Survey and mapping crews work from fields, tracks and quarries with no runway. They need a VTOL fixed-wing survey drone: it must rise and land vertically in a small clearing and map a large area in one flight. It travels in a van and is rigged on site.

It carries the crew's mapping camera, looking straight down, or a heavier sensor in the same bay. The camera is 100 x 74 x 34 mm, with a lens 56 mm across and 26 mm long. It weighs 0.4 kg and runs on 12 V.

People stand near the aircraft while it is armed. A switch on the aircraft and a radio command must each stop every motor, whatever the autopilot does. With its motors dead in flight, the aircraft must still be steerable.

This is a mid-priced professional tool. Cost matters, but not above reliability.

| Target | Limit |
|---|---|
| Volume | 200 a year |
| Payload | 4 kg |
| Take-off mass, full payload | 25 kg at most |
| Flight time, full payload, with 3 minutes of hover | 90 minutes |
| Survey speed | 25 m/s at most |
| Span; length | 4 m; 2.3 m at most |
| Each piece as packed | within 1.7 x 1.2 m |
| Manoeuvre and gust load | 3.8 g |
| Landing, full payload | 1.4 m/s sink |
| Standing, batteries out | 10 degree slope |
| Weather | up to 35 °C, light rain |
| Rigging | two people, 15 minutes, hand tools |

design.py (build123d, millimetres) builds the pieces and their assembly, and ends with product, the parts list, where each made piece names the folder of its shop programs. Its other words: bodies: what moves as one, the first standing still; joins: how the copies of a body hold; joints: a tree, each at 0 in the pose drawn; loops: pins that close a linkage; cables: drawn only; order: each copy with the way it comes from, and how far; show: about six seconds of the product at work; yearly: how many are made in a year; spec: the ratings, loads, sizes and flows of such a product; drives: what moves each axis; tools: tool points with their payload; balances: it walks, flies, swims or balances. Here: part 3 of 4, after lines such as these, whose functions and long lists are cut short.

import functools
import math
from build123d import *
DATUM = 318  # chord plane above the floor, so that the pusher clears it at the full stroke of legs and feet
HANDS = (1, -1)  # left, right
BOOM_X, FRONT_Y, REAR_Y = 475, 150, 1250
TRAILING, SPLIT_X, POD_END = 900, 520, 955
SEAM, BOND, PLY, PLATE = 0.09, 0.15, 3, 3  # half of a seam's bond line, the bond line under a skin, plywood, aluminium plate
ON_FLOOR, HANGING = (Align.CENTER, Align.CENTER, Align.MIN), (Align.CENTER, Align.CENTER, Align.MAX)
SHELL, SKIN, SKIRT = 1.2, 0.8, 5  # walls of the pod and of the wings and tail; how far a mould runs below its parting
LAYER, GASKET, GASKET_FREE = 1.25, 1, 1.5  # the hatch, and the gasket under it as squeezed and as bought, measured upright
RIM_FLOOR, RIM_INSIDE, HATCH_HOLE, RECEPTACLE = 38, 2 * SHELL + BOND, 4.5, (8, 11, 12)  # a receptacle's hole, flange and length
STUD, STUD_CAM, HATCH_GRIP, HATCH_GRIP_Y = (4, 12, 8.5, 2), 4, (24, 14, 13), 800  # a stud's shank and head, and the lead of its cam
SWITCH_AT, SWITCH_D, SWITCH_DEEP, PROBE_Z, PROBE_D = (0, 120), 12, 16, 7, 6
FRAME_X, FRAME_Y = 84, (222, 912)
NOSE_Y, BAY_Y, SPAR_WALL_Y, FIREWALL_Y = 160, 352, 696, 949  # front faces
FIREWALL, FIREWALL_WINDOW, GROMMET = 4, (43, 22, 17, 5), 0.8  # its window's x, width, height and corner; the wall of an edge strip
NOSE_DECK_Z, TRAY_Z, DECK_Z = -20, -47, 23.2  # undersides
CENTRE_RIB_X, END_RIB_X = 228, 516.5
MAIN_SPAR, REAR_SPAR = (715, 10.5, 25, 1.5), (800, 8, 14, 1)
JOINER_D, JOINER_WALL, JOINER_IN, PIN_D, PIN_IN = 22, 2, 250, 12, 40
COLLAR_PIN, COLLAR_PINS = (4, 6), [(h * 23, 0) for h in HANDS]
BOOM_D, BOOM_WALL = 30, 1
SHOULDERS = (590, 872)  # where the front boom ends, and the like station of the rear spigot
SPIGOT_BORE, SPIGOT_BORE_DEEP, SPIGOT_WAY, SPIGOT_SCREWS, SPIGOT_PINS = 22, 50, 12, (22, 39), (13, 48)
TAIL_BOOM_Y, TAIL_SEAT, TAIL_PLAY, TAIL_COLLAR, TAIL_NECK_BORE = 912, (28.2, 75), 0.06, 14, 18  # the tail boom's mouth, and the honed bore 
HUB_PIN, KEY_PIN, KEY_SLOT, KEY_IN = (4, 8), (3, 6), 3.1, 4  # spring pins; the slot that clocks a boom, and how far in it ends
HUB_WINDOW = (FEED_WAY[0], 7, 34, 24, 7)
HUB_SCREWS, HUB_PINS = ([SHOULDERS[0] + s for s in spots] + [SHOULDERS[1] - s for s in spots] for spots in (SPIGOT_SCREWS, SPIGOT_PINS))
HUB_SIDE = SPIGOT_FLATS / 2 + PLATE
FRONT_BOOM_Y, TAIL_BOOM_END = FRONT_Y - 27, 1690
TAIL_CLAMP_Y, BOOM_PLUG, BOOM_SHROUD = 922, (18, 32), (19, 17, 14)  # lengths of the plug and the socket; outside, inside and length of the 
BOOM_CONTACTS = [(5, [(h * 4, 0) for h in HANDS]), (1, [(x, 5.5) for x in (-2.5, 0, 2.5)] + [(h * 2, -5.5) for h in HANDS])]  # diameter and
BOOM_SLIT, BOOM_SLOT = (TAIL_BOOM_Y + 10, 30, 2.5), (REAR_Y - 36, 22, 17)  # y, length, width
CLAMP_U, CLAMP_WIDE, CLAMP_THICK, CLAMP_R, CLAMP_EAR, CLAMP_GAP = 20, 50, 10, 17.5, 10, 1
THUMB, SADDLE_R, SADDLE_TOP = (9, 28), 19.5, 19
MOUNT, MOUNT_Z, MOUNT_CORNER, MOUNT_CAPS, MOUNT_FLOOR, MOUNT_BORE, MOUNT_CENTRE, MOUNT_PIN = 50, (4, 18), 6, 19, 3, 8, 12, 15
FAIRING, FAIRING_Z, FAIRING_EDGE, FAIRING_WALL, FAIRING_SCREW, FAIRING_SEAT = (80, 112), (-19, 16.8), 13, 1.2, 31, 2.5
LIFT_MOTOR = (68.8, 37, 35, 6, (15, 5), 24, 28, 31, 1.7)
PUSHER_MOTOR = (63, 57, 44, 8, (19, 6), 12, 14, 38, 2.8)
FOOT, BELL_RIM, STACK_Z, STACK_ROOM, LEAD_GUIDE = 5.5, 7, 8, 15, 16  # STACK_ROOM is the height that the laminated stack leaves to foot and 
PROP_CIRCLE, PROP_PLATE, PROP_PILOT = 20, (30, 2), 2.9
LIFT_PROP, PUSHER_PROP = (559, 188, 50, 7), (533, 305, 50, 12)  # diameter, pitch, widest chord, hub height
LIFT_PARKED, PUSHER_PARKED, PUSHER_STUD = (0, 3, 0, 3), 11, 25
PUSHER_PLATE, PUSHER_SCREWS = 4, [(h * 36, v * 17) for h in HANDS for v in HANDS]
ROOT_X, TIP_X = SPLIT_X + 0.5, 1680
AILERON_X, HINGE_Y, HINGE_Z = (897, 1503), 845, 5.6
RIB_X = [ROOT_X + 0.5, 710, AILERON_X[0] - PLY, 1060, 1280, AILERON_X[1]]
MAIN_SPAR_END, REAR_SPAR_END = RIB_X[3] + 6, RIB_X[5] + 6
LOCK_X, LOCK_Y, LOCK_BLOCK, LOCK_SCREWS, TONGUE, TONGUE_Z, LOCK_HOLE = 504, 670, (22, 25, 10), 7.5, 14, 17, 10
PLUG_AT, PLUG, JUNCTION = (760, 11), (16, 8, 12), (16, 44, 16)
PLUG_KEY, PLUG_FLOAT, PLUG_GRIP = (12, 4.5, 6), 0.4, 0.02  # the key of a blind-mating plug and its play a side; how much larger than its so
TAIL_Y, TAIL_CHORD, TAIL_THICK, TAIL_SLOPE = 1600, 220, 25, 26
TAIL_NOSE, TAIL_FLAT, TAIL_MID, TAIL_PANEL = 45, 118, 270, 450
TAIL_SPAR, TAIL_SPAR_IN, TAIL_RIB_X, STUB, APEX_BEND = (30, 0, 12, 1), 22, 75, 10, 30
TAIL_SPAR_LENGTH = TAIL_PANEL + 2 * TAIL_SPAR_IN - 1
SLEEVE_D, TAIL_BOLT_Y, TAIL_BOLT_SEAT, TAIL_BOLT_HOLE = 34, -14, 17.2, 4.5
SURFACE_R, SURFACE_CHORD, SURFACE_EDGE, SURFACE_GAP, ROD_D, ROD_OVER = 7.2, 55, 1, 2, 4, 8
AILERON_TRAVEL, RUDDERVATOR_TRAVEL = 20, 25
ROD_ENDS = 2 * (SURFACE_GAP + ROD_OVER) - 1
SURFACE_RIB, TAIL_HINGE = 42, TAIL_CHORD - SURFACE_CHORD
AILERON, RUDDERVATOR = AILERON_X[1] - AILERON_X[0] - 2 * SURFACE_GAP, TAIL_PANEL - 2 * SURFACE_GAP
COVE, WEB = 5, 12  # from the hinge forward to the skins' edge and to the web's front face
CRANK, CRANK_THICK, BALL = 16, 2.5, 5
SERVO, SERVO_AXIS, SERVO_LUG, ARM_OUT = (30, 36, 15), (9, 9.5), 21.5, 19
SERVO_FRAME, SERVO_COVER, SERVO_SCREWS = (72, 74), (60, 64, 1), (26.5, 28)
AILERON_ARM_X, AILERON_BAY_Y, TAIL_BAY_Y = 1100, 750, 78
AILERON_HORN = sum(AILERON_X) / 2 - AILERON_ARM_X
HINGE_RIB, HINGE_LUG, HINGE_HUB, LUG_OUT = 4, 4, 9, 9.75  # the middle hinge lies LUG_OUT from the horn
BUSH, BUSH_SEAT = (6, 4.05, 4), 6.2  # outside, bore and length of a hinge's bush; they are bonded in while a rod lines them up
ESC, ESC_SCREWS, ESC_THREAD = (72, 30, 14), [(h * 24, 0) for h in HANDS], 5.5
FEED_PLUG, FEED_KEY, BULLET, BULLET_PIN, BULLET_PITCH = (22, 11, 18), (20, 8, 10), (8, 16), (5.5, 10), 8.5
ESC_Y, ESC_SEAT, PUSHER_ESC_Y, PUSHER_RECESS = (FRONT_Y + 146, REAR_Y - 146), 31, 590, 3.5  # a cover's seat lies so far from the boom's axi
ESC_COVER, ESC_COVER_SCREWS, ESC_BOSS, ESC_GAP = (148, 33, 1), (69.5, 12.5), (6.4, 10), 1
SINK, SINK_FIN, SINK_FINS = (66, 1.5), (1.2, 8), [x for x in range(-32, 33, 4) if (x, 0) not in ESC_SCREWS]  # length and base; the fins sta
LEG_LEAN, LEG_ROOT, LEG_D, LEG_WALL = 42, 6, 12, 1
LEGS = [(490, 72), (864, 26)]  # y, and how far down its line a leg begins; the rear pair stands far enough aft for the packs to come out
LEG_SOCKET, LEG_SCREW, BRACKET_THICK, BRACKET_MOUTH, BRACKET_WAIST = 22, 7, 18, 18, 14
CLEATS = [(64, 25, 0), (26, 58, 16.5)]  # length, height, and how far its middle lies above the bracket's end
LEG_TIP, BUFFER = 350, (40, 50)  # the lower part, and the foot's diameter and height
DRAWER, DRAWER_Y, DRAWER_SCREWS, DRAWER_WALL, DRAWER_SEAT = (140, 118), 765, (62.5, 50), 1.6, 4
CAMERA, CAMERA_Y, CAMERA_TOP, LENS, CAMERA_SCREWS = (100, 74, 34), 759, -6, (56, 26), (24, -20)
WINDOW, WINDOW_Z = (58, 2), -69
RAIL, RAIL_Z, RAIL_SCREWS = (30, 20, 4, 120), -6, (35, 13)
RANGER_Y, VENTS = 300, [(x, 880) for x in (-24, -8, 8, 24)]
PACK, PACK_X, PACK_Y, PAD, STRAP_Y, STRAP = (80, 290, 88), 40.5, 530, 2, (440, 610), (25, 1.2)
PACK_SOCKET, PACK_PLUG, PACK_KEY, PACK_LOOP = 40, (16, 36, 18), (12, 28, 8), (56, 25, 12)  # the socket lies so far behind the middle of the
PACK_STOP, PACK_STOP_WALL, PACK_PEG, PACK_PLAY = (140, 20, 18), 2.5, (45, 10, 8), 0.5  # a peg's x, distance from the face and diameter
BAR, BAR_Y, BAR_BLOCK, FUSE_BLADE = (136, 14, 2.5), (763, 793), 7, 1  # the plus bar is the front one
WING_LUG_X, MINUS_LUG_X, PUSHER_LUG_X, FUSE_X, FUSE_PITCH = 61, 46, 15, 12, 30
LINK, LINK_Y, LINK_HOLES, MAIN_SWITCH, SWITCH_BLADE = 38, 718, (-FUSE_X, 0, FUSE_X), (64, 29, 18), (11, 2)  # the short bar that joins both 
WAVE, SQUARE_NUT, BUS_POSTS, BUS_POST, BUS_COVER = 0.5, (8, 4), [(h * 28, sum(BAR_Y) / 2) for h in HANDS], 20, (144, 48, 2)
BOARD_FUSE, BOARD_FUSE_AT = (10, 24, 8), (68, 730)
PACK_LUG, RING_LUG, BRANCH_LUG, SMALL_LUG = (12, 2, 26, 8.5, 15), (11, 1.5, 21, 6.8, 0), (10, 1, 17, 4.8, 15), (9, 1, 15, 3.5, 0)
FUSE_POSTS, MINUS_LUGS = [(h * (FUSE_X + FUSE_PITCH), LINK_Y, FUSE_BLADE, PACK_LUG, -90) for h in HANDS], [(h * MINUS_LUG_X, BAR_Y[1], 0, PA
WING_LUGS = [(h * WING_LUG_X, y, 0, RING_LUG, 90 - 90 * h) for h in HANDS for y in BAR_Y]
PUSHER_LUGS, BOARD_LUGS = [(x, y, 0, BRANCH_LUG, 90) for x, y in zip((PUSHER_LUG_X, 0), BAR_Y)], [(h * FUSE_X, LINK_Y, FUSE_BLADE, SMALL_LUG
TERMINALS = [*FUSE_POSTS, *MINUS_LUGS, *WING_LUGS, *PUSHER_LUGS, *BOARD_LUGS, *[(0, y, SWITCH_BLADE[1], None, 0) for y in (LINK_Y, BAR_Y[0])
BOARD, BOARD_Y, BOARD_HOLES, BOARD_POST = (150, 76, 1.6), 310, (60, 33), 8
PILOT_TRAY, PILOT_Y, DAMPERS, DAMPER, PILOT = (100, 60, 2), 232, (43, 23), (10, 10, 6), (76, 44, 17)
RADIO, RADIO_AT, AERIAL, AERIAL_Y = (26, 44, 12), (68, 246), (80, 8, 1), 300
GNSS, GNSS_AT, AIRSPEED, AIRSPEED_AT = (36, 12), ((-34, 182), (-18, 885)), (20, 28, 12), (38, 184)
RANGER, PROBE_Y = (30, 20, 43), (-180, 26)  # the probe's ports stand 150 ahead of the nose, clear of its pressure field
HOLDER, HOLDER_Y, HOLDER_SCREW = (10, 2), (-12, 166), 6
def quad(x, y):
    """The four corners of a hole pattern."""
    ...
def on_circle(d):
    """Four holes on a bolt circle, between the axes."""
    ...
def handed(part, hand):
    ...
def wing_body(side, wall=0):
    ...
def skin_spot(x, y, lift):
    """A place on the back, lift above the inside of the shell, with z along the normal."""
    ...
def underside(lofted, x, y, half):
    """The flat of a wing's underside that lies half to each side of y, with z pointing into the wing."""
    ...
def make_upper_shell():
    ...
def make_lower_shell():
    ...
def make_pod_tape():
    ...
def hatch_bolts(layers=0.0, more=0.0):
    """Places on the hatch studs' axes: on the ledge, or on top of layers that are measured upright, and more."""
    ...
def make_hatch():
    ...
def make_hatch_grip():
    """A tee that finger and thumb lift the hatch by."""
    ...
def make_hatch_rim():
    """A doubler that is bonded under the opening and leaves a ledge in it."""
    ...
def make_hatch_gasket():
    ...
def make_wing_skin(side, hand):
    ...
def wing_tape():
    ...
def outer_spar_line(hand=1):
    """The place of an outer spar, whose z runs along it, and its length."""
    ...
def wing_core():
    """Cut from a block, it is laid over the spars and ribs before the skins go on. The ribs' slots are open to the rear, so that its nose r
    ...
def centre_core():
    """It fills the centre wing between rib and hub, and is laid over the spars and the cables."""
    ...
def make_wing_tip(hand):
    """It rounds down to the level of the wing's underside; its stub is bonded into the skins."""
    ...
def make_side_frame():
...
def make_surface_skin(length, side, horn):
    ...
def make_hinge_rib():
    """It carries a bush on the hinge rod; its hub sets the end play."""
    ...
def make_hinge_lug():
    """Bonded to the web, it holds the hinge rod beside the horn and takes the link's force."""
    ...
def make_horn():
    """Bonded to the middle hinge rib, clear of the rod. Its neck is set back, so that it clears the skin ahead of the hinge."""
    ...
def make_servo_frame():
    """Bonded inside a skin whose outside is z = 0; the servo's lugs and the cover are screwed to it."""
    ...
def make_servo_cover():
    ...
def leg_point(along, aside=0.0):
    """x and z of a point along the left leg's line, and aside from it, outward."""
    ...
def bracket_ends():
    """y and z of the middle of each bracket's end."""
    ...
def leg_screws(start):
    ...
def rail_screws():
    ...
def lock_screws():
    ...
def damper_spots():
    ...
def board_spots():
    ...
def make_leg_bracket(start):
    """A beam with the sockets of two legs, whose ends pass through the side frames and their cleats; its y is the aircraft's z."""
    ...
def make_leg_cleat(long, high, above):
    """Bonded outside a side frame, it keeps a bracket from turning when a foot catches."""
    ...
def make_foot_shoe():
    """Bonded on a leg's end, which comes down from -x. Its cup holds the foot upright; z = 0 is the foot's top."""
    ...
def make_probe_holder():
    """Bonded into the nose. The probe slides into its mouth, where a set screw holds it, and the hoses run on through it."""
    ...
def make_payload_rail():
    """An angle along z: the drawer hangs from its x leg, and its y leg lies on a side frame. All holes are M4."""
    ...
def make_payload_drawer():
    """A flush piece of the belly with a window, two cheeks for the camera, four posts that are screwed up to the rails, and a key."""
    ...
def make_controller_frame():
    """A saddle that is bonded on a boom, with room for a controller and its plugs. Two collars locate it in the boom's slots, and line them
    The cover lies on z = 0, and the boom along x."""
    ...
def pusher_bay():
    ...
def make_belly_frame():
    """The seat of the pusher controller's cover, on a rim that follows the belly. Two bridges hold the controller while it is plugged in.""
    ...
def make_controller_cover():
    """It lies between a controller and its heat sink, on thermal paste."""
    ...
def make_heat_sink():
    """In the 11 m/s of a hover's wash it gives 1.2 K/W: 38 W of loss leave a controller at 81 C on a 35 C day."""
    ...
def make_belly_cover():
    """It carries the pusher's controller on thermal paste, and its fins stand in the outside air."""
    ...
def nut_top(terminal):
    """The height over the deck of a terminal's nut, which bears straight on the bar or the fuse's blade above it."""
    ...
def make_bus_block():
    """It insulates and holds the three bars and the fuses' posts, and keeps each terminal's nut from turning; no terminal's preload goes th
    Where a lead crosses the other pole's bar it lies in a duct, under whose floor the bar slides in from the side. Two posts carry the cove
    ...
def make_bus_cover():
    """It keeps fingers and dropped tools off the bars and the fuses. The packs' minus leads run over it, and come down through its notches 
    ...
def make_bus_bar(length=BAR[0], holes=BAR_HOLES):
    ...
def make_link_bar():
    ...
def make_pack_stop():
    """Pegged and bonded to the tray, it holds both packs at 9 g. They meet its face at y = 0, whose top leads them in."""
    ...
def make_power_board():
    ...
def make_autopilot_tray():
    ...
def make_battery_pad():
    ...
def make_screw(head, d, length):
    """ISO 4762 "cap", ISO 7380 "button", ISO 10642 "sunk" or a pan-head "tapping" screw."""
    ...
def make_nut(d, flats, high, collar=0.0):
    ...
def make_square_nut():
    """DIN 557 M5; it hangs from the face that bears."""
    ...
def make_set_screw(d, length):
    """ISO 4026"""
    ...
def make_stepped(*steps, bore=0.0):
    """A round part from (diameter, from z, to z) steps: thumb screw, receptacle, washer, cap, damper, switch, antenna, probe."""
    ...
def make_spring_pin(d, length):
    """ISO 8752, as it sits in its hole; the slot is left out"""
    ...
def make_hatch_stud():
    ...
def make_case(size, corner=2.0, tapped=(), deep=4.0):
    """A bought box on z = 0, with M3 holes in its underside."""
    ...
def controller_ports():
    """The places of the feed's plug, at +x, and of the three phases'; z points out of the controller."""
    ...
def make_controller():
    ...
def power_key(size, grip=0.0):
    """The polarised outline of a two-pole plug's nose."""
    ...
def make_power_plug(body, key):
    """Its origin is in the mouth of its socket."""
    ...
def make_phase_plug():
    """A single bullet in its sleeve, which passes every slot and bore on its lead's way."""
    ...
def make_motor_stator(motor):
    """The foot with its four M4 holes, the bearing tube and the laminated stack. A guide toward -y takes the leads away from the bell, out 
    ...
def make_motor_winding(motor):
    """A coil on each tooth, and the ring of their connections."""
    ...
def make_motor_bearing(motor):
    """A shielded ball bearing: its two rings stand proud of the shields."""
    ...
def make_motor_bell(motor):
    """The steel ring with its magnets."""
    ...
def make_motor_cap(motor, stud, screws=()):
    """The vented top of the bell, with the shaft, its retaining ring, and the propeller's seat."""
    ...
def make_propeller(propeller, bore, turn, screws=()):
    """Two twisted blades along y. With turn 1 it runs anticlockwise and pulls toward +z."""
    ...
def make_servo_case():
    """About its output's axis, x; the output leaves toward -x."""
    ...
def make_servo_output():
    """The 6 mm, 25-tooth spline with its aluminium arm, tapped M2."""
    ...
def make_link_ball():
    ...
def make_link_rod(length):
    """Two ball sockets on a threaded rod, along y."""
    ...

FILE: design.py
def make_foot():
    """A buffer that gives 22 mm and damps a hard landing, whether it grips or skids."""
    with BuildPart() as foot:
        Cylinder(BUFFER[0] / 2, BUFFER[1], align=HANGING)
        fillet(foot.edges().sort_by(Axis.Z)[0], 8)
    return foot.part


def make_battery_pack():
    """Its lifting loop and its socket are on top."""
    span, wide, high = PACK_LOOP
    with BuildPart() as pack:
        Box(*PACK, align=ON_FLOOR)
        fillet(pack.edges(), 4)
        with BuildSketch(Plane.XZ):
            with Locations((0, PACK[2])):
                SlotOverall(span, 2 * high)
                SlotOverall(span - 3, 2 * high - 3, mode=Mode.SUBTRACT)
        extrude(amount=wide / 2, both=True)
        extrude(Pos(0, PACK_SOCKET, PACK[2]) * power_key(PACK_KEY), amount=PACK_KEY[2], dir=(0, 0, -1), mode=Mode.SUBTRACT)
    return pack.part


def make_strap():
    """Round both packs and the tray."""
    wide, high = 2 * PACK_X + PACK[0], PLY + PAD + PACK[2]
    with BuildPart() as strap:
        with BuildSketch(Plane.XZ):
            RectangleRounded(wide + 2 * STRAP[1], high + 2 * STRAP[1], 2.2)
            RectangleRounded(wide, high, 1, mode=Mode.SUBTRACT)
        extrude(amount=STRAP[0] / 2, both=True)
    return strap.part


def make_camera():
    """Its origin is the middle of its top; it looks down."""
    with BuildPart() as camera:
        Box(*CAMERA, align=HANGING)
        fillet(camera.edges().filter_by(Axis.Z), 4)
        Cylinder(LENS[0] / 2, CAMERA[2] + LENS[1], align=HANGING)
        with Locations([(x, y, CAMERA_SCREWS[1] - CAMERA_TOP) for x, y in quad(CAMERA[0] / 2, CAMERA_SCREWS[0])]):
            Cylinder(1.5, 12, rotation=(0, 90, 0), mode=Mode.SUBTRACT)
    return camera.part

def lug_axis(lug, along):
    """A place on the axis of a lug's barrel, so far from its hole; x points along it."""
    wide, _, _, barrel, bend = lug
    heel = wide / 2 + 1
    return Location((heel, 0, 0), (0, -bend, 0)) * Pos(along - heel, 0, barrel / 2)


def make_ring_lug(lug):
    """A crimped M5 tube lug whose barrel points along x."""
    wide, thick, long, barrel, _ = lug
    heel, throat = wide / 2 + 1, wide / 2 + 1 + barrel / 2
    mouth = Plane(lug_axis(lug, throat) * Rot(0, 90, 0))
    with BuildPart() as eye:
        with BuildSketch():
            Circle(wide / 2)
            Rectangle(heel, wide, align=(Align.MIN, Align.CENTER))
            Circle(2.65, mode=Mode.SUBTRACT)
        extrude(amount=thick)
        with BuildSketch(Plane(Location((heel, 0, thick / 2), (0, 90, 0)))):
            Rectangle(thick, wide)
        with BuildSketch(mouth):
            Rectangle(0.6 * barrel, 0.6 * barrel)
        loft()
        with BuildSketch(mouth):
            Circle(barrel / 2)
        extrude(amount=long - throat)
    return eye.part


def make_fuse():
    with BuildPart() as fuse:
        with BuildSketch():
            RectangleRounded(12, FUSE_PITCH + 11, 2)
            with Locations([(0, v * FUSE_PITCH / 2) for v in HANDS]):
                Circle(2.6, mode=Mode.SUBTRACT)
        extrude(amount=FUSE_BLADE)
        Box(12, 14, 8)
    return fuse.part


def make_main_switch():
    """It stands on z = 0 between the link bar and the plus bar, and its two blades lie on them."""
    pitch, (wide, thick) = BAR_Y[0] - LINK_Y, SWITCH_BLADE
    with BuildPart() as switch:
        add(make_case(MAIN_SWITCH))
        with BuildSketch(Plane.XY.offset(BAR_BLOCK + BAR[2])):
            RectangleRounded(wide, pitch + wide, 2)
            with Locations([(0, v * pitch / 2) for v in HANDS]):
                Circle(2.65, mode=Mode.SUBTRACT)
        extrude(amount=thick)
    return switch.part


def plug_key(size, male):
    """A plug's tapered key with its lead-in, or the room for it, which lets it float."""
    wide, high, deep = size
    play = 0 if male else 2 * PLUG_FLOAT
    with BuildPart() as key:
        with BuildSketch():
            Trapezoid(wide + 1.3 * play, high + play, 75)
        extrude(amount=-deep)
        if male:
            chamfer(key.edges().group_by(Axis.Z)[0], 1)
    return key.part


def make_plug(male):
    """A keyed blind-mating pair along z; the halves meet at z = 0."""
    with BuildPart() as plug:
        Box(*PLUG, align=ON_FLOOR if male else HANGING)
        add(plug_key(PLUG_KEY, male), mode=Mode.ADD if male else Mode.SUBTRACT)
    return plug.part


def make_boom_plug(male):
    """The same for a tail boom: the plug fills the boom's bore, and the socket the spigot's. The pins stand in a shroud with a key."""
    (outside, inside, deep), play = BOOM_SHROUD, 0 if male else PLUG_FLOAT
    with BuildPart() as plug:
        if male:
            Cylinder(BOOM_D / 2 - BOOM_WALL - 0.1, BOOM_PLUG[0], align=ON_FLOOR)
        else:
            Cylinder(SPIGOT_BORE / 2 - 0.1, BOOM_PLUG[1], align=HANGING)
        with BuildSketch():
            Circle(outside / 2 + play)
            Circle(inside / 2 - play, mode=Mode.SUBTRACT)
            with Locations((0, -inside / 2)):
                Rectangle(1 + 2 * play, 3 + 2 * play)
            Circle(outside / 2 + play, mode=Mode.INTERSECT)
            for d, spots in BOOM_CONTACTS:
                with Locations(spots):
                    Circle(d / 2 + play / 4)
        extrude(amount=-deep - play, mode=Mode.ADD if male else Mode.SUBTRACT)
    return plug.part


def make_grommet(wide, high, corner, thick):
    """An angle strip laid round a window; its flange lies on z = 0."""
    with BuildPart() as strip:
        with BuildSketch():
            RectangleRounded(wide, high, corner)
        extrude(amount=-thick)
        with BuildSketch():
            RectangleRounded(wide + 3, high + 3, corner + 1.5)
        extrude(amount=GROMMET)
        with BuildSketch():
            RectangleRounded(wide - 2 * GROMMET, high - 2 * GROMMET, corner - GROMMET)
        extrude(amount=2 * thick, both=True, mode=Mode.SUBTRACT)
    return strip.part


def make_boom_grommet():
    """A strip that lines the slot of a tail boom, whose axis is y."""
    with BuildPart() as strip:
        with BuildSketch():
            SlotOverall(*BOOM_SLOT[1:], rotation=90)
            SlotOverall(*[size - 2 * GROMMET for size in BOOM_SLOT[1:]], rotation=90, mode=Mode.SUBTRACT)
        extrude(amount=BOOM_D)
        Cylinder(BOOM_D / 2, 2 * BOOM_D, rotation=(90, 0, 0), mode=Mode.INTERSECT)
        Cylinder(BOOM_D / 2 - 2 * BOOM_WALL, 2 * BOOM_D, rotation=(90, 0, 0), mode=Mode.SUBTRACT)
    return strip.part


# ---------------------------------------------------------------- Places. Of a pair, copy 1 is the left one; the front pair comes first

UP, DOWN, FORE, AFT, LEFT, RIGHT = (0, 0, 1), (0, 0, -1), (0, -1, 0), (0, 1, 0), (1, 0, 0), (-1, 0, 0)
LIFTED, FLIP = Pos(0, 0, DATUM), Rot(0, 180, 0)
NOSE_TOP, TRAY_TOP, DECK_TOP = NOSE_DECK_Z + PLY, TRAY_Z + PLY, DECK_Z + PLY
BAR_TOP, PACK_Z = DECK_TOP + BAR_BLOCK + BAR[2], TRAY_TOP + PAD
SWITCH_Y = (LINK_Y + BAR_Y[0]) / 2  # of the main switch
PLUG_X, MOTOR_Y, PROP_Z = (SPLIT_X + ROOT_X) / 2, FIREWALL_Y + FIREWALL + PUSHER_PLATE, LIFT_MOTOR[1]
PUSHER_HUB = MOTOR_Y + PUSHER_MOTOR[1] + PUSHER_PROP[3]


def placed(part, *places):
    """Copies of a piece at places of the aircraft, which stands on its legs."""
    return [LIFTED * place * part for place in places]


def facing(at, way, x_dir=None):
    return Plane(at, z_dir=way, x_dir=x_dir).location


def ribs_at(x, thick=PLY):
    return [Plane.YZ.offset(h * (x + thick / 2) - thick / 2).location for h in HANDS]


def wall_at(y, thick=PLY, hand=1):
    return facing((0, y + thick * (hand > 0), 0), (0, -hand, 0), (hand, 0, 0))


def outward(x, y, z):
    """A pair of places whose z points along the span and whose y is up."""
    return [facing((h * x, y, z), (h, 0, 0), (0, h, 0)) for h in HANDS]


def within(frames, *places):
    return [frame * place for frame in frames for place in places]


def heads_up(spots, z):
    return [Pos(x, y, z) for x, y in spots]


def heads_down(spots, z):
    return [Pos(x, y, z) * FLIP for x, y in spots]


def under_boom(y):
    return [facing((h * BOOM_X, y + CLAMP_THICK / 2, 0), FORE, LEFT) for h in HANDS]


def leg_places(along):
    """Places on the four legs' lines, pointing down them; along takes a leg's start."""
    down = Vector(math.sin(math.radians(LEG_LEAN)), 0, -math.cos(math.radians(LEG_LEAN)))
    return [facing((h * leg_point(along(start))[0], y, leg_point(along(start))[1]), (h * down.X, 0, down.Z), AFT) for y, start in LEGS for h in HANDS]


def lug_place(x, y, blade, _, way):
    return Location((x, y, BAR_TOP + blade), (0, 0, way))


def terminal_tops(more):
    return [Pos(x, y, BAR_TOP + blade + (lug[1] if lug else 0) + more) for x, y, blade, lug, _ in TERMINALS]


def hub_faces(y, z):
    """Places on the outer faces of the four hub plates, in their order, with y up."""
    return outward(BOOM_X + HUB_SIDE, y, z) + within(outward(BOOM_X - HUB_SIDE, y, z), FLIP)


def hub_sides(stations):
    """Places on the outer faces of the hub plates, with z pointing away from the spigots."""
    return [facing((h * BOOM_X + v * HUB_SIDE, y, 0), (v, 0, 0)) for h in HANDS for v in HANDS for y in stations]


class Control:
    """A control surface and its servo. The arm is parallel to the horn, so arm, link and horn are a parallelogram."""

    def __init__(self, name, web, surface, bay, hand, length, travel):
        self.name, self.surface, self.bay, self.hand, self.length, self.travel = name, surface, bay, hand, length, travel
        self.case = bay * Pos(0, *SERVO_AXIS) * Rot(0, 90 - 90 * hand, 0)
        self.cover = bay if hand > 0 else bay * Pos(0, 0, SERVO_COVER[2]) * FLIP
        axis = Location(self.case.position, surface.orientation)
        self.output, arm = axis * Rot(0, 0, 90 - 90 * hand), axis * Pos(-hand * ARM_OUT, 0, 0)
        self.horn = surface * Pos((surface.inverse() * arm).position.X, 0, 0)
        self.ribs = [surface * Pos(length / 2, 0, 0), surface * Pos(-length / 2, 0, 0) * FLIP, self.horn * Location((hand * (CRANK_THICK / 2 + HINGE_RIB), 0, 0), (0, 90 - 90 * hand, 0))]
        self.lug = Location((self.horn * Pos(hand * LUG_OUT, 0, 0)).position, web.orientation)
        self.bushes = within(self.ribs, facing((-BUSH[2], 0, 0), LEFT)) + [surface * facing(((surface.inverse() * self.lug).position.X - BUSH[2] / 2, 0, 0), LEFT)]
        self.balls = within((arm, self.horn), Location((-hand * (CRANK_THICK + BALL) / 2, 0, -CRANK), (0, -90 * hand, 0)))
        self.span, self.below = Plane(surface).x_dir, -Plane(bay).z_dir
        self.reach = self.balls[1].position - self.balls[0].position
        self.link = facing(self.balls[0].position, self.span.cross(self.reach), self.span)
        self.rod = surface * facing((-(length + ROD_ENDS) / 2, 0, 0), LEFT)


MOUNTS = [Pos(h * BOOM_X, y, 0) for y in (FRONT_Y, REAR_Y) for h in HANDS]
MOTORS = within(MOUNTS, Pos(0, 0, MOUNT_Z[1]))
BELLS = [motor * Rot(0, 0, parked) for motor, parked in zip(MOTORS, LIFT_PARKED)]
SPIGOT_TIPS = [facing((h * BOOM_X, TAIL_BOOM_Y + TAIL_SEAT[1], 0), AFT, LEFT) for h in HANDS]
LOCK_CAPS = [skin_spot(h * LOCK_X, LOCK_Y, SHELL) for h in HANDS]
ROTORS = {"front left rotor": -1, "front right rotor": 1, "rear left rotor": 1, "rear right rotor": -1}  # 1 is anticlockwise from above
PUSHER = facing((0, MOTOR_Y, 0), AFT, LEFT)
PANELS = [Pos(h * BOOM_X, TAIL_Y, 0) * Rot(0, h * TAIL_SLOPE, 0) * Pos(-h * TAIL_MID, 0, 0) for h in HANDS]
TAIL_BOLTS = [(h * BOOM_X, TAIL_Y + TAIL_BOLT_Y) for h in HANDS]
BOOM_ENDS = [panel * facing((h * TAIL_MID, TAIL_BOOM_END - TAIL_Y, 0), AFT, LEFT) for h, panel in zip(HANDS, PANELS)]
ESC_BAYS = [facing((h * (BOOM_X + ESC_SEAT), y, 0), (-h, 0, 0), way) for y, way in zip(ESC_Y, (AFT, FORE)) for h in HANDS] + [pusher_bay()]  # in the order of the motors
FEET = [Location((h * leg_point(LEG_TIP)[0], y, BUFFER[1] - DATUM), (0, 0, 90 - 90 * h)) for y, _ in LEGS for h in HANDS]
PROBE_MOUTH = facing((0, HOLDER_Y[0], PROBE_Z), AFT, RIGHT)
PACK_SOCKETS = [Pos(h * PACK_X, PACK_Y + PACK_SOCKET, PACK_Z + PACK[2]) for h in HANDS]
SIDE_NAMES = {1: "left", -1: "right"}
AILERONS = [Control(f"{SIDE_NAMES[h]} aileron", Location(), Location((h * sum(AILERON_X) / 2, HINGE_Y, HINGE_Z), (-math.degrees(math.asin(HINGE_Z / SURFACE_CHORD)), 0, 0)),
                    underside(wing_body, h * (AILERON_ARM_X + ARM_OUT), AILERON_BAY_Y, SERVO_COVER[1] / 2), h, AILERON, AILERON_TRAVEL) for h in HANDS]
RUDDERVATORS = [Control(f"{SIDE_NAMES[h]} ruddervator", panel, panel * Pos(0, TAIL_HINGE, 0), panel * Pos(0, TAIL_BAY_Y, -TAIL_THICK / 2), h, RUDDERVATOR, RUDDERVATOR_TRAVEL)
                for h, panel in zip(HANDS, PANELS)]
CONTROLS = AILERONS + RUDDERVATORS
SERVO_BAYS, SWITCH = [c.bay for c in CONTROLS], skin_spot(*SWITCH_AT, 0)


if __name__ == "__main__":
    m3x6, m4x8, tapping, small_tapping = make_screw("button", 3, 6), make_screw("button", 4, 8), make_screw("tapping", 2.9, 9.5), make_screw("tapping", 2.2, 6.5)
    bearings = lambda motor: (Pos(0, 0, 2), Pos(0, 0, motor[1] - 6 - motor[4][1]))
    assembly = Compound(children=[
        LIFTED * make_upper_shell(),  # Upper shell-1
        LIFTED * make_lower_shell(),  # Lower shell-1
        LIFTED * make_pod_tape(),  # Pod tape-1
        LIFTED * make_hatch(),  # Hatch-1
        LIFTED * make_hatch_rim(),  # Hatch rim-1
        LIFTED * make_hatch_gasket(),  # Hatch gasket-1
        *placed(make_stepped((RECEPTACLE[0] - 0.1, -RECEPTACLE[2], 0), (RECEPTACLE[1], 0, 0.5), bore=STUD[0]), *hatch_bolts()),  # Hatch receptacle
        *placed(make_stepped((9, -1.05, 0), bore=STUD[0] - 0.6), *hatch_bolts(GASKET + LAYER, 0.8)),  # Sealing washer
        *placed(make_hatch_stud(), *hatch_bolts(GASKET + LAYER, 0.8)),  # Hatch stud
        LIFTED * skin_spot(0, HATCH_GRIP_Y, GASKET + LAYER) * make_hatch_grip(),  # Hatch grip-1

        *placed(make_side_frame(), *ribs_at(FRAME_X)),  # Side frame
        LIFTED * wall_at(NOSE_Y) * make_nose_bulkhead(),  # Nose bulkhead-1
        LIFTED * wall_at(BAY_Y) * make_bay_bulkhead(),  # Bay bulkhead-1
        LIFTED * wall_at(SPAR_WALL_Y) * make_spar_bulkhead(),  # Spar bulkhead-1
        LIFTED * wall_at(FIREWALL_Y, FIREWALL) * make_firewall(),  # Firewall-1
        LIFTED * facing((-FIREWALL_WINDOW[0], FIREWALL_Y, 0), FORE, LEFT) * make_grommet(*FIREWALL_WINDOW[1:], FIREWALL),  # Firewall grommet-1
        LIFTED * Pos(0, 0, NOSE_DECK_Z) * make_nose_deck(),  # Nose deck-1
        LIFTED * Pos(0, 0, TRAY_Z) * make_battery_tray(),  # Battery tray-1
        LIFTED * Pos(0, 0, DECK_Z) * make_power_deck(),  # Power deck-1
        LIFTED * facing((-SPLIT_X, *MAIN_SPAR[:2]), LEFT) * make_centre_spar(MAIN_SPAR),  # Main spar-1
        LIFTED * facing((-SPLIT_X, *REAR_SPAR[:2]), LEFT) * make_centre_spar(REAR_SPAR),  # Rear spar-1
        LIFTED * facing((-JOINER_IN, *MAIN_SPAR[:2]), LEFT) * make_wing_joiner(),  # Spar doubler-1
        *placed(make_centre_rib(), *ribs_at(CENTRE_RIB_X)),  # Centre rib
        *placed(make_end_rib(), *ribs_at(END_RIB_X)),  # End rib
        LIFTED * handed(centre_core(), 1),  # Left centre core-1
        LIFTED * handed(centre_core(), -1),  # Right centre core-1
        *placed(make_frame_collar(), *outward(FRAME_X + PLY, *MAIN_SPAR[:2])),  # Frame collar
        *placed(make_hub_collar(), *hub_faces(*MAIN_SPAR[:2])),  # Hub collar
        *placed(make_spring_pin(*COLLAR_PIN), *within(hub_faces(*MAIN_SPAR[:2]), *heads_up(COLLAR_PINS, -PLATE))),  # Collar pin
        *placed(make_rear_collar(), *hub_faces(*REAR_SPAR[:2]), *outward(FRAME_X + PLY, *REAR_SPAR[:2])),  # Rear collar

        *placed(make_hub_plate(), *ribs_at(BOOM_X + HUB_SIDE - PLATE, PLATE), *ribs_at(BOOM_X - HUB_SIDE, PLATE)),  # Hub plate
        *placed(make_grommet(*HUB_WINDOW[2:], PLATE), *hub_faces(*HUB_WINDOW[:2])),  # Hub grommet
        *placed(make_spigot(False), *[facing((h * BOOM_X, SHOULDERS[0], 0), FORE, LEFT) for h in HANDS]),  # Boom spigot
        *placed(make_spigot(True), *[facing((h * BOOM_X, SHOULDERS[1], 0), AFT, RIGHT) for h in HANDS]),  # Tail spigot
        *placed(make_spring_pin(*HUB_PIN), *within(hub_sides(HUB_PINS), FLIP)),  # Hub pin
        *placed(make_spring_pin(*KEY_PIN), *[Pos(h * BOOM_X, SHOULDERS[0] - KEY_IN, BOOM_D / 2 - KEY_PIN[1]) for h in HANDS], *within(MOTORS, Pos(0, MOUNT_PIN, -KEY_PIN[1] - 0.2))),  # Key pin
        *placed(make_screw("button", 5, 8), *hub_sides(HUB_SCREWS)),  # Hub screw
        *placed(make_lock_block(), *outward(BOOM_X + HUB_SIDE, LOCK_Y, lock_screws()[0][1])),  # Lock block
        *placed(make_screw("cap", 3, 25), *within(outward(BOOM_X + HUB_SIDE + LOCK_BLOCK[0], LOCK_Y, lock_screws()[0][1]), *[Pos(v * LOCK_SCREWS, 0, 0) for v in HANDS])),  # Block screw
        *placed(make_front_boom(), *[facing((h * BOOM_X, FRONT_BOOM_Y, 0), AFT, (h, 0, 0)) for h in HANDS]),  # Front boom
        LIFTED * facing((BOOM_X, TAIL_BOOM_Y, 0), AFT, RIGHT) * make_tail_boom(1),  # Left tail boom-1
        LIFTED * facing((-BOOM_X, TAIL_BOOM_Y, 0), AFT, RIGHT) * make_tail_boom(-1),  # Right tail boom-1
        *placed(make_boom_plug(False), *SPIGOT_TIPS),  # Spigot socket
        *placed(make_boom_plug(True), *SPIGOT_TIPS),  # Boom plug
        *placed(make_boom_grommet(), *[Pos(h * BOOM_X, BOOM_SLOT[0], 0) for h in HANDS]),  # Boom grommet
        *placed(make_clamp(4.5), *[place for y in (FRONT_Y, REAR_Y) for pair in zip(under_boom(y - MOUNT_CAPS), under_boom(y + MOUNT_CAPS)) for place in pair], *under_boom(TAIL_CLAMP_Y)),  # Clamp cap
        *placed(make_clamp(4), *[facing((h * BOOM_X, TAIL_CLAMP_Y - CLAMP_THICK / 2, 0), AFT, LEFT) for h in HANDS]),  # Clamp saddle
        *placed(make_stepped((THUMB[0], 0, THUMB[1]), (4, -2 * CLAMP_EAR, 0)), *heads_down([(h * BOOM_X + v * CLAMP_U, TAIL_CLAMP_Y) for h in HANDS for v in HANDS], -CLAMP_EAR)),  # Thumb screw
        *placed(make_screw("button", 4, 10), *heads_up([(h * BOOM_X, TAIL_CLAMP_Y) for h in HANDS], SADDLE_TOP)),  # Boom lock screw

        *placed(make_motor_mount(), *MOUNTS),  # Motor mount
        *placed(make_screw("cap", 4, 25), *within(MOUNTS, *heads_down(quad(CLAMP_U, MOUNT_CAPS), -CLAMP_EAR))),  # Clamp screw
        *placed(m4x8, *within(MOTORS, *heads_down(on_circle(LIFT_MOTOR[2]), -MOUNT_FLOOR))),  # Motor screw
        *placed(make_fairing(1, False), *MOUNTS[:2]),  # Front upper fairing
        *placed(make_fairing(-1, False), *MOUNTS[:2]),  # Front lower fairing
        *placed(make_fairing(1, True), *MOUNTS[2:]),  # Rear upper fairing
        *placed(make_fairing(-1, True), *MOUNTS[2:]),  # Rear lower fairing
        *placed(tapping, *within(MOUNTS, *heads_down([(h * FAIRING_SCREW, 0) for h in HANDS], -FAIRING_SEAT))),  # Fairing screw
        *placed(make_motor_stator(LIFT_MOTOR), *MOTORS),  # Lift stator
        *placed(make_motor_winding(LIFT_MOTOR), *MOTORS),  # Lift winding
        *placed(make_motor_bearing(LIFT_MOTOR), *within(MOTORS, *bearings(LIFT_MOTOR))),  # Lift bearing
        *placed(make_motor_bell(LIFT_MOTOR), *BELLS),  # Lift bell
        *placed(make_motor_cap(LIFT_MOTOR, PROP_PILOT, on_circle(PROP_CIRCLE)), *BELLS),  # Lift rotor
        *placed(make_propeller(LIFT_PROP, LIFT_MOTOR[3] + 0.05, -1, on_circle(PROP_CIRCLE)), *within(BELLS[::3], Pos(0, 0, PROP_Z))),  # Clockwise propeller
        *placed(make_propeller(LIFT_PROP, LIFT_MOTOR[3] + 0.05, 1, on_circle(PROP_CIRCLE)), *within(BELLS[1:3], Pos(0, 0, PROP_Z))),  # Anticlockwise propeller
        *placed(make_propeller_plate(), *within(BELLS, Pos(0, 0, PROP_Z + LIFT_PROP[3]))),  # Propeller plate
        *placed(make_screw("button", 3, 14), *within(BELLS, *heads_up(on_circle(PROP_CIRCLE), PROP_Z + LIFT_PROP[3] + PROP_PLATE[1]))),  # Propeller screw

        LIFTED * wall_at(FIREWALL_Y + FIREWALL, PUSHER_PLATE) * make_pusher_mount(),  # Pusher mount-1
        *placed(m4x8, *within([PUSHER], *heads_up(PUSHER_SCREWS, 0))),  # Firewall screw
        *placed(make_screw("sunk", 4, 8), *within([PUSHER], *heads_down(on_circle(PUSHER_MOTOR[2]), -PUSHER_PLATE))),  # Pusher screw
        LIFTED * PUSHER * Rot(0, 0, -90) * make_motor_stator(PUSHER_MOTOR),  # Pusher stator-1
        LIFTED * PUSHER * Rot(0, 0, -90) * make_motor_winding(PUSHER_MOTOR),  # Pusher winding-1
        *placed(make_motor_bearing(PUSHER_MOTOR), *within([PUSHER], *bearings(PUSHER_MOTOR))),  # Pusher bearing
        LIFTED * PUSHER * make_motor_bell(PUSHER_MOTOR),  # Pusher bell-1
        LIFTED * PUSHER * make_motor_cap(PUSHER_MOTOR, PUSHER_STUD),  # Pusher rotor-1
        LIFTED * facing((0, PUSHER_HUB, 0), FORE, LEFT) * Rot(0, 0, -90 - PUSHER_PARKED) * make_propeller(PUSHER_PROP, PUSHER_MOTOR[3] + 0.05, -1),  # Pusher propeller-1
        LIFTED * facing((0, PUSHER_HUB, 0), AFT) * make_stepped((16, 0, 1.6), bore=8.4),  # Propeller washer-1
        LIFTED * facing((0, PUSHER_HUB + 1.6, 0), AFT) * make_nut(8, 13, 6.8, 2.4),  # Propeller nut-1

        LIFTED * make_wing_skin(1, 1),  # Left upper wing skin-1
        LIFTED * make_wing_skin(-1, 1),  # Left lower wing skin-1
        LIFTED * make_wing_skin(1, -1),  # Right upper wing skin-1
        LIFTED * make_wing_skin(-1, -1),  # Right lower wing skin-1
        LIFTED * handed(wing_tape(), 1),  # Left wing tape-1
        LIFTED * handed(wing_tape(), -1),  # Right wing tape-1
        LIFTED * handed(wing_core(), 1),  # Left wing core-1
        LIFTED * handed(wing_core(), -1),  # Right wing core-1
        LIFTED * make_wing_tip(1),  # Left wing tip-1
        LIFTED * make_wing_tip(-1),  # Right wing tip-1
        *placed(make_wing_rib(0), *ribs_at(RIB_X[0])),  # Root rib
        *placed(make_wing_rib(1), *ribs_at(RIB_X[1])),  # Joiner rib
        *placed(make_wing_rib(2), *ribs_at(RIB_X[2])),  # Inner aileron rib
        *placed(make_wing_rib(3), *ribs_at(RIB_X[3])),  # Servo rib
        *placed(make_wing_rib(4), *ribs_at(RIB_X[4])),  # Middle aileron rib
        *placed(make_wing_rib(5), *ribs_at(RIB_X[5])),  # Outer aileron rib
        *placed(make_aileron_web(), *[wall_at(HINGE_Y - WEB, hand=h) for h in HANDS]),  # Aileron web
        *placed(make_wing_spar(MAIN_SPAR, MAIN_SPAR_END), *outward(RIB_X[0], *MAIN_SPAR[:2])),  # Wing main spar
        *placed(make_wing_spar(REAR_SPAR, REAR_SPAR_END), *outward(RIB_X[0], *REAR_SPAR[:2])),  # Wing rear spar
        *placed(make_outer_spar(), *[outer_spar_line(h)[0] for h in HANDS]),  # Wing outer spar
        *placed(make_wing_joiner(), *outward(SPLIT_X - JOINER_IN, *MAIN_SPAR[:2])),  # Wing joiner
        *placed(make_incidence_pin(), *outward(SPLIT_X - PIN_IN, *REAR_SPAR[:2])),  # Incidence pin
        *placed(make_lock_tongue(), *[Location((h * LOCK_X, LOCK_Y, TONGUE_Z), (0, 0, 90 - 90 * h)) for h in HANDS]),  # Lock tongue
        *placed(make_screw("cap", 5, 12), *heads_up([(h * LOCK_X, LOCK_Y) for h in HANDS], TONGUE_Z + PLATE)),  # Lock screw
        *placed(make_stepped((LOCK_HOLE + 0.4, -3, 0), (LOCK_HOLE + 3, 0, 0.8)), *LOCK_CAPS),  # Lock cap
        *placed(make_plug(True), *outward(PLUG_X, *PLUG_AT)),  # Wing plug
        *placed(make_plug(False), *outward(PLUG_X, *PLUG_AT)),  # Wing socket

        *placed(make_tail_skin(1), *PANELS),  # Upper tail skin
        *placed(make_tail_skin(-1), *PANELS),  # Lower tail skin
        *placed(make_tail_tape(), *PANELS),  # Tail tape
        *placed(make_tail_rib(), *within(PANELS, *ribs_at(TAIL_RIB_X))),  # Tail rib
        *placed(make_tail_web(), *within(PANELS, wall_at(TAIL_HINGE - WEB))),  # Tail web
        *placed(make_tail_spar(), *within(PANELS, facing((-TAIL_SPAR_LENGTH / 2, TAIL_SPAR[0], 0), LEFT))),  # Tail spar
        LIFTED * PANELS[0] * make_tail_socket(1),  # Left tail socket-1
        LIFTED * PANELS[1] * make_tail_socket(-1),  # Right tail socket-1
        LIFTED * Pos(0, TAIL_Y, BOOM_X * math.tan(math.radians(TAIL_SLOPE))) * make_apex_joiner(),  # Apex joiner-1
        *placed(make_boom_end(), BOOM_ENDS[0] * Pos(0, 0, -PLY - 1), BOOM_ENDS[1] * Pos(0, 0, -1) * FLIP),  # Boom end
        *placed(make_plug(False), *BOOM_ENDS),  # Boom socket
        *placed(make_plug(True), *BOOM_ENDS),  # Tail plug
        *placed(make_screw("button", 4, 40), *heads_up(TAIL_BOLTS, TAIL_BOLT_SEAT)),  # Tail bolt
        *placed(make_nut(4, 7, 3.2, 1.8), *heads_down(TAIL_BOLTS, -TAIL_BOLT_SEAT)),  # Tail nut

        LIFTED * AILERONS[0].surface * make_surface_skin(AILERON, 1, -AILERON_HORN),  # Left upper aileron skin-1
        LIFTED * AILERONS[0].surface * make_surface_skin(AILERON, -1, -AILERON_HORN),  # Left lower aileron skin-1
        LIFTED * AILERONS[1].surface * make_surface_skin(AILERON, 1, AILERON_HORN),  # Right upper aileron skin-1
        LIFTED * AILERONS[1].surface * make_surface_skin(AILERON, -1, AILERON_HORN),  # Right lower aileron skin-1
        LIFTED * RUDDERVATORS[0].surface * make_surface_skin(RUDDERVATOR, 1, -ARM_OUT),  # Left upper ruddervator skin-1
        LIFTED * RUDDERVATORS[0].surface * make_surface_skin(RUDDERVATOR, -1, -ARM_OUT),  # Left lower ruddervator skin-1
        LIFTED * RUDDERVATORS[1].surface * make_surface_skin(RUDDERVATOR, 1, ARM_OUT),  # Right upper ruddervator skin-1
        LIFTED * RUDDERVATORS[1].surface * make_surface_skin(RUDDERVATOR, -1, ARM_OUT),  # Right lower ruddervator skin-1
        *placed(make_hinge_rib(), *[rib for c in CONTROLS for rib in c.ribs]),  # Hinge rib
        *placed(make_hinge_lug(), *[c.lug for c in CONTROLS]),  # Hinge lug
        *placed(make_stepped((BUSH[0], 0, BUSH[2]), bore=BUSH[1]), *[bush for c in CONTROLS for bush in c.bushes]),  # Hinge bush
        *placed(make_horn(), *[c.horn * Plane.YZ.offset(-CRANK_THICK / 2).location for c in CONTROLS]),  # Horn
        *placed(make_hinge_rod(AILERON), *[c.rod for c in AILERONS]),  # Aileron rod
        *placed(make_hinge_rod(RUDDERVATOR), *[c.rod for c in RUDDERVATORS]),  # Ruddervator rod
        *placed(make_servo_frame(), *SERVO_BAYS),  # Servo frame

        *placed(make_servo_case(), *[c.case for c in CONTROLS]),  # Servo case
        *placed(make_servo_output(), *[c.output for c in CONTROLS]),  # Servo output
        *placed(small_tapping, *within(SERVO_BAYS, *heads_down([(0, v * SERVO_LUG) for v in HANDS], SERVO_AXIS[1] - 1))),  # Servo screw
        *placed(make_servo_cover(), *[c.cover for c in CONTROLS]),  # Servo cover
        *placed(small_tapping, *within(SERVO_BAYS, *heads_down(quad(*SERVO_SCREWS), 0))),  # Servo cover screw
        *placed(make_link_rod(AILERONS[0].reach.length), *[c.link for c in AILERONS]),  # Aileron link
        *placed(make_link_rod(RUDDERVATORS[0].reach.length), *[c.link for c in RUDDERVATORS]),  # Ruddervator link
        *placed(make_link_ball(), *[ball for c in AILERONS for ball in c.balls]),  # Aileron link ball
        *placed(make_link_ball(), *[ball for c in RUDDERVATORS for ball in c.balls]),  # Ruddervator link ball
        *placed(make_screw("cap", 2, 8), *[ball * Pos(0, 0, BALL / 2) for c in CONTROLS for ball in c.balls]),  # Link screw

        LIFTED * wall_at(LEGS[0][0] - BRACKET_THICK / 2, BRACKET_THICK) * make_leg_bracket(LEGS[0][1]),  # Front leg bracket-1
        LIFTED * wall_at(LEGS[1][0] - BRACKET_THICK / 2, BRACKET_THICK) * make_leg_bracket(LEGS[1][1]),  # Rear leg bracket-1
        *placed(make_leg_cleat(*CLEATS[0]), *outward(FRAME_X + PLY, *bracket_ends()[0])),  # Front leg cleat
        *placed(make_leg_cleat(*CLEATS[1]), *outward(FRAME_X + PLY, *bracket_ends()[1])),  # Rear leg cleat
        *placed(make_leg(LEGS[0][1]), *leg_places(lambda start: start)[:2]),  # Front leg
        *placed(make_leg(LEGS[1][1]), *leg_places(lambda start: start)[2:]),  # Rear leg
        *placed(make_screw("cap", 3, 20), *[facing((x, y - BRACKET_THICK / 2, z), FORE) for y, start in LEGS for x, z in leg_screws(start)]),  # Leg screw
        *placed(make_foot_shoe(), *FEET),  # Foot shoe
        *placed(make_foot(), *FEET),  # Foot

        *placed(make_payload_rail(), *[facing((h * FRAME_X, DRAWER_Y + h * RAIL[3] / 2, RAIL_Z), (0, -h, 0), (-h, 0, 0)) for h in HANDS]),  # Payload rail
        *placed(m4x8, *[place for y, z in rail_screws() for place in outward(FRAME_X + PLY, y, z)]),  # Rail screw
        LIFTED * make_payload_drawer(),  # Payload drawer-1
        *placed(make_screw("cap", 4, 8), *heads_down([(x, DRAWER_Y + y) for x, y in quad(*DRAWER_SCREWS)], RAIL_Z - RAIL[2] - DRAWER_SEAT)),  # Drawer screw
        LIFTED * Pos(0, CAMERA_Y, WINDOW_Z) * make_stepped((WINDOW[0], 0, WINDOW[1])),  # Camera window-1
        LIFTED * Pos(0, CAMERA_Y, CAMERA_TOP) * make_camera(),  # Camera-1
        *placed(m3x6, *[place for v in HANDS for place in outward(CAMERA[0] / 2 + DRAWER_WALL, CAMERA_Y + v * CAMERA_SCREWS[0], CAMERA_SCREWS[1])]),  # Camera screw

        *placed(make_battery_pad(), *[Pos(h * PACK_X, PACK_Y, TRAY_TOP) for h in HANDS]),  # Battery pad
        *placed(make_battery_pack(), *[Pos(h * PACK_X, PACK_Y, PACK_Z) for h in HANDS]),  # Battery pack
        *placed(make_strap(), *[Pos(0, y, (TRAY_Z + PACK_Z + PACK[2]) / 2) for y in STRAP_Y]),  # Battery strap
        *placed(make_pack_stop(), *[Location((0, PACK_Y + v * (PACK[1] / 2 + PACK_PLAY), TRAY_TOP), (0, 0, 90 - 90 * v)) for v in HANDS]),  # Pack stop
        *placed(make_power_plug(PACK_PLUG, PACK_KEY), *PACK_SOCKETS),  # Pack plug
        LIFTED * Pos(0, 0, DECK_TOP) * make_bus_block(),  # Bus block-1
        *placed(make_square_nut(), *[Pos(*terminal[:2], DECK_TOP + nut_top(terminal)) for terminal in TERMINALS]),  # Terminal nut
        *placed(make_bus_bar(), *[Pos(0, y, BAR_TOP - BAR[2]) for y in BAR_Y]),  # Bus bar
        LIFTED * Pos(0, LINK_Y, BAR_TOP - BAR[2]) * make_link_bar(),  # Link bar-1
        *placed(make_fuse(), *[Location((h * (FUSE_X + FUSE_PITCH / 2), LINK_Y, BAR_TOP), (0, 0, 90)) for h in HANDS]),  # Main fuse
        LIFTED * Pos(0, SWITCH_Y, DECK_TOP) * make_main_switch(),  # Main switch-1
        *placed(make_ring_lug(PACK_LUG), *[lug_place(*terminal) for terminal in FUSE_POSTS + MINUS_LUGS]),  # Pack lug
        *placed(make_ring_lug(RING_LUG), *[lug_place(*terminal) for terminal in WING_LUGS]),  # Ring lug
        *placed(make_ring_lug(BRANCH_LUG), *[lug_place(*terminal) for terminal in PUSHER_LUGS]),  # Branch lug
        *placed(make_ring_lug(SMALL_LUG), *[lug_place(*terminal) for terminal in BOARD_LUGS]),  # Small lug
        *placed(make_stepped((10, 0, WAVE), bore=5.3), *terminal_tops(0)),  # Terminal washer
        *placed(make_screw("button", 5, 10), *terminal_tops(WAVE)),  # Terminal screw
        LIFTED * Pos(0, 0, DECK_TOP + BUS_POST) * make_bus_cover(),  # Bus cover-1
        *placed(tapping, *heads_up(BUS_POSTS, DECK_TOP + BUS_POST + BUS_COVER[2])),  # Bus cover screw
        *placed(make_case(BOARD_FUSE, 1), *[Pos(h * BOARD_FUSE_AT[0], BOARD_FUSE_AT[1], DECK_TOP) for h in HANDS]),  # Board fuse
        *placed(make_case(JUNCTION, 1), *[Pos(h * (CENTRE_RIB_X + PLY / 2), PLUG_AT[0], PLUG_AT[1] - JUNCTION[2] / 2) for h in HANDS]),  # Junction block

        *placed(make_controller_frame(), *ESC_BAYS[:4]),  # Controller frame
        LIFTED * make_belly_frame(),  # Belly frame-1
        *placed(make_controller_cover(), *within(ESC_BAYS[:4], Pos(0, 0, -ESC_COVER[2]))),  # Controller cover
        *placed(make_heat_sink(), *within(ESC_BAYS[:4], Pos(0, 0, -ESC_COVER[2]))),  # Heat sink
        LIFTED * ESC_BAYS[4] * make_belly_cover(),  # Belly cover-1
        *placed(tapping, *within(ESC_BAYS[:4], *heads_down(quad(*ESC_COVER_SCREWS), -ESC_COVER[2])), *within(ESC_BAYS[4:], *heads_down(quad(*ESC_COVER_SCREWS), -SINK[1]))),  # Controller cover screw
        *placed(make_controller(), *ESC_BAYS),  # Motor controller
        *placed(m3x6, *within(ESC_BAYS[:4], *heads_down(ESC_SCREWS, -ESC_COVER[2] - SINK[1])), *within(ESC_BAYS[4:], *heads_down(ESC_SCREWS, -SINK[1]))),  # Controller screw
        *placed(make_power_plug(FEED_PLUG, FEED_KEY), *within(ESC_BAYS, controller_ports()[0])),  # Feed plug
        *placed(make_phase_plug(), *within(ESC_BAYS, *controller_ports()[1:])),  # Phase plug

        *placed(make_nut(3, 5.5, BOARD_POST), *heads_up(board_spots(), NOSE_TOP)),  # Board spacer
        LIFTED * Pos(0, BOARD_Y, NOSE_TOP + BOARD_POST) * make_power_board(),  # Power board-1
        *placed(m3x6, *heads_down(board_spots(), NOSE_DECK_Z), *heads_up(board_spots(), NOSE_TOP + BOARD_POST + BOARD[2])),  # Board screw
        *placed(make_stepped((DAMPER[0], 0, 2), (DAMPER[2], 2, DAMPER[1] - 2), (DAMPER[0], DAMPER[1] - 2, DAMPER[1]), bore=3), *heads_up(damper_spots(), NOSE_TOP)),  # Damper
        LIFTED * Pos(0, PILOT_Y, NOSE_TOP + DAMPER[1]) * make_autopilot_tray(),  # Autopilot tray-1
        *placed(m3x6, *heads_down(damper_spots(), NOSE_DECK_Z), *heads_up(damper_spots(), NOSE_TOP + DAMPER[1] + PILOT_TRAY[2])),  # Damper screw
        LIFTED * Pos(0, PILOT_Y, NOSE_TOP + DAMPER[1] + PILOT_TRAY[2]) * make_case(PILOT, 4),  # Autopilot-1
        LIFTED * Pos(*RADIO_AT, NOSE_TOP) * make_case(RADIO),  # Telemetry radio-1
        LIFTED * Pos(-RADIO_AT[0], RADIO_AT[1], NOSE_TOP) * make_case(RADIO),  # Satellite receiver-1
        *placed(make_case(AERIAL), *within(outward(FRAME_X, AERIAL_Y, NOSE_TOP + 4.5), FLIP)),  # Radio antenna
        *placed(make_stepped((GNSS[0], 0, 7), (GNSS[0] - 8, 7, GNSS[1])), Pos(*GNSS_AT[0], NOSE_TOP), Pos(*GNSS_AT[1], DECK_TOP)),  # Satellite antenna
        LIFTED * Pos(*AIRSPEED_AT, NOSE_TOP) * make_case(AIRSPEED),  # Airspeed sensor-1
        LIFTED * PROBE_MOUTH * make_probe_holder(),  # Probe holder-1
        LIFTED * PROBE_MOUTH * Location((0, -PROBE_D / 2 - 3, HOLDER_SCREW), (90, 0, 0)) * make_set_screw(3, 3),  # Probe screw-1
        LIFTED * facing((0, 0, PROBE_Z), AFT) * make_stepped((PROBE_D - 2, PROBE_Y[0], PROBE_Y[0] + 20), (PROBE_D, PROBE_Y[0] + 20, PROBE_Y[1]), bore=1.5),  # Airspeed probe-1
        LIFTED * Pos(0, RANGER_Y, NOSE_DECK_Z) * FLIP * make_case(RANGER),  # Rangefinder-1
        LIFTED * SWITCH * Pos(0, 0, SHELL + 0.6) * make_stepped((SWITCH_D, -SWITCH_DEEP, 0), (SWITCH_D + 3, 0, 1), (SWITCH_D - 3, 1, 1.8)),  # Arming switch-1
        LIFTED * SWITCH * Pos(0, 0, SHELL + 0.6) * make_stepped((SWITCH_D + 3, -0.9, 0), bore=SWITCH_D),  # Switch seal-1
        LIFTED * SWITCH * Pos(0, 0, -0.2) * FLIP * make_nut(SWITCH_D, 14, 2),  # Switch nut-1
    ])


# ---------------------------------------------------------------- Product

PAIRS = ((1, 1), (2, -1))  # number of the copy, hand
GREY, DARK, BARE, BLACK = "#879496 paint", "#6a6e70 paint", "aluminium", "black plastic"


def each(name, first, last=None):
    return [f"{name}-{k}" for k in range(first, (last or first) + 1)]


def share(name, k, count):
    """The copies that belong to the kth of several like groups."""
    return each(name, (k - 1) * count + 1, k * count)


def sided(hand, name):
    return f"{SIDE_NAMES[hand].title()} {name}-1"


def xyz(point, lift=DATUM):
    return [round(v, 4) for v in Vector(point) + Vector(0, 0, lift)]


def made(material, finish, *names):
    return {name: {"folder": name.lower().replace(" ", "_"), "material": material, "finish": finish} for name in names}


def standard(size, *names, finish="zinc steel"):
    return {name: {"bought": size, "finish": finish} for name in names}


def bought(what, material, finish, grams, threads=()):
    return {"bought": what, "material": material, "finish": finish, "grams": grams, **({"threads": list(threads)} if threads else {})}


def thread(d, start, end, male=False, pitch=None):
    return {"male": male, "d": d, "pitch": pitch or {2: 0.4, 3: 0.5, 4: 0.7, 5: 0.8, 8: 1.25, 12: 0.75}[d], "from": xyz(start, 0), "to": xyz(end, 0)}


def motor_pieces(name, what, motor, grams, cap_threads):
    foot = [thread(4, (x, y, 0), (x, y, FOOT)) for x, y in on_circle(motor[2])]
    return {f"{name} stator": bought(what, "aluminium", "#26282b paint", grams[0], foot), f"{name} winding": bought(what, "copper", "copper", grams[1]),
            f"{name} bearing": bought(what, "steel", "steel", grams[2]), f"{name} bell": bought(what, "steel", "#1b1c1e paint", grams[3]),
            f"{name} rotor": bought(what, "aluminium", BARE, grams[4], cap_threads)}


SERVO_NAME = "digital wing servo 8.4 V, 2.5 N m, steel gears 300:1, with arm"
pieces = {
    **made("PC", GREY, "Upper shell", "Lower shell", "Hatch", "Hatch rim", "Upper tail skin", "Lower tail skin",
           *[f"{hand} {side} {kind} skin" for hand in ("Left", "Right") for side in ("upper", "lower") for kind in ("wing", "aileron", "ruddervator")]),
    **made("plywood", "birch", "Side frame", "Nose bulkhead", "Bay bulkhead", "Spar bulkhead", "Nose deck", "Battery tray", "Power deck", "Centre rib", "End rib", "Root rib",
           "Joiner rib", "Inner aileron rib", "Middle aileron rib", "Outer aileron rib", "Aileron web", "Tail rib", "Tail web", "Boom end"),
    **made("aluminium 7075-T6", BARE, "Firewall", "Main spar", "Rear spar", "Hub plate", "Boom spigot", "Tail spigot", "Wing main spar", "Wing rear spar", "Wing outer spar", "Servo rib",
           "Wing joiner", "Incidence pin", "Lock tongue", "Tail spar", "Aileron rod", "Ruddervator rod", "Propeller plate", "Pusher mount", "Horn", "Front leg cleat", "Rear leg cleat"),
    "Spar doubler": made("aluminium 7075-T6", BARE, "Wing joiner")["Wing joiner"],
    **made("aluminium 7075-T6", GREY, "Front boom", "Left tail boom", "Right tail boom"),
    **made("alloy steel 42CrMo4", DARK, "Front leg", "Rear leg"),
    **made("aluminium 6061-T6", BARE, "Lock block", "Motor mount", "Front leg bracket", "Rear leg bracket", "Payload rail", "Clamp cap", "Clamp saddle",
           "Hub collar", "Frame collar", "Rear collar", "Probe holder"),
    **made("aluminium 5052-H32", GREY, "Servo cover"), **made("aluminium 5052-H32", BARE, "Controller cover"), **made("aluminium 6063-T6", BARE, "Heat sink", "Belly cover"),
    **made("PA12", GREY, "Front upper fairing", "Front lower fairing", "Rear upper fairing", "Rear lower fairing", "Left wing tip", "Right wing tip", "Left tail socket",
           "Right tail socket", "Apex joiner", "Payload drawer", "Hatch grip", "Controller frame"),
    **made("PA12", "#8d9092 plastic", "Hinge rib", "Hinge lug", "Servo frame", "Belly frame", "Bus block", "Pack stop", "Foot shoe"),
    **made("copper", "tin", "Bus bar", "Link bar"), **made("phenolic laminate", "#5a4630 plastic", "Autopilot tray", "Bus cover"), **made("rubber EPDM", "black rubber", "Battery pad"),
    **made("FR4", "#1f6b3a plastic", "Power board"),
    **standard("ISO4026 M3x3", "Probe screw"), **standard("ISO7380 M3x6", "Controller screw", "Camera screw", "Board screw", "Damper screw"),
    **standard("ISO7380 M3x14", "Propeller screw"), **standard("ISO7380 M4x8", "Motor screw", "Firewall screw", "Rail screw"),
    **standard("ISO7380 M4x10", "Boom lock screw"), **standard("ISO7380 M4x40", "Tail bolt"), **standard("ISO7380 M5x8", "Hub screw"), **standard("ISO7380 M5x10", "Terminal screw"),
    **standard("ISO4762 M2x8", "Link screw"), **standard("ISO4762 M3x20", "Leg screw"), **standard("ISO4762 M3x25", "Block screw"), **standard("ISO4762 M4x8", "Drawer screw"),
    **standard("ISO4762 M4x25", "Clamp screw"), **standard("ISO4762 M5x12", "Lock screw"), **standard("ISO10642 M4x8", "Pusher screw"),
    **standard("TAPPING 2.2x6.5", "Servo screw", "Servo cover screw"), **standard("TAPPING 2.9x9.5", "Fairing screw", "Controller cover screw", "Bus cover screw"),
    **standard("ISO10511 M4", "Tail nut"), **standard("ISO7040 M8", "Propeller nut"), **standard("ISO7089 M8", "Propeller washer"),
    **standard("DIN137 M5", "Terminal washer"), "Terminal nut": bought("square nut DIN 557 M5", "steel", "zinc steel", 1.3, [thread(5, (0, 0, 0), (0, 0, -SQUARE_NUT[1]))]),
    **motor_pieces("Lift", "outrunner motor 24N28P, 22 mm stack, 210 rpm/V, 44 V, 3.2 kW", LIFT_MOTOR, (143, 92, 4, 109, 43), [thread(3, (x, y, PROP_Z), (x, y, PROP_Z - 5)) for x, y in on_circle(PROP_CIRCLE)]),
    **motor_pieces("Pusher", "outrunner motor 12N14P, 180 rpm/V, 44 V, 2.4 kW", PUSHER_MOTOR, (210, 110, 7, 240, 66), [thread(8, (0, 0, PUSHER_MOTOR[1] + 8), (0, 0, PUSHER_MOTOR[1] + PUSHER_STUD), True)]),
    "Clockwise propeller": bought("carbon propeller 22 x 7.4 inch, clockwise", "carbon fibre", BLACK, 55),
    "Anticlockwise propeller": bought("carbon propeller 22 x 7.4 inch, anticlockwise", "carbon fibre", BLACK, 55),
    "Pusher propeller": bought("carbon propeller 21 x 12 inch, reverse pitch", "carbon fibre", BLACK, 85),
    "Motor controller": bought("brushless motor controller 52 V 80 A, sealed, with brake and telemetry", "aluminium", "#26282b paint", 75,
                               [thread(3, (x, y, 0), (x, y, ESC_THREAD)) for x, y in ESC_SCREWS]),
    "Feed plug": bought("polarised controller plug, 2 x 90 A and signal, with snap-in crimp contacts", "PA6", BLACK, 10),
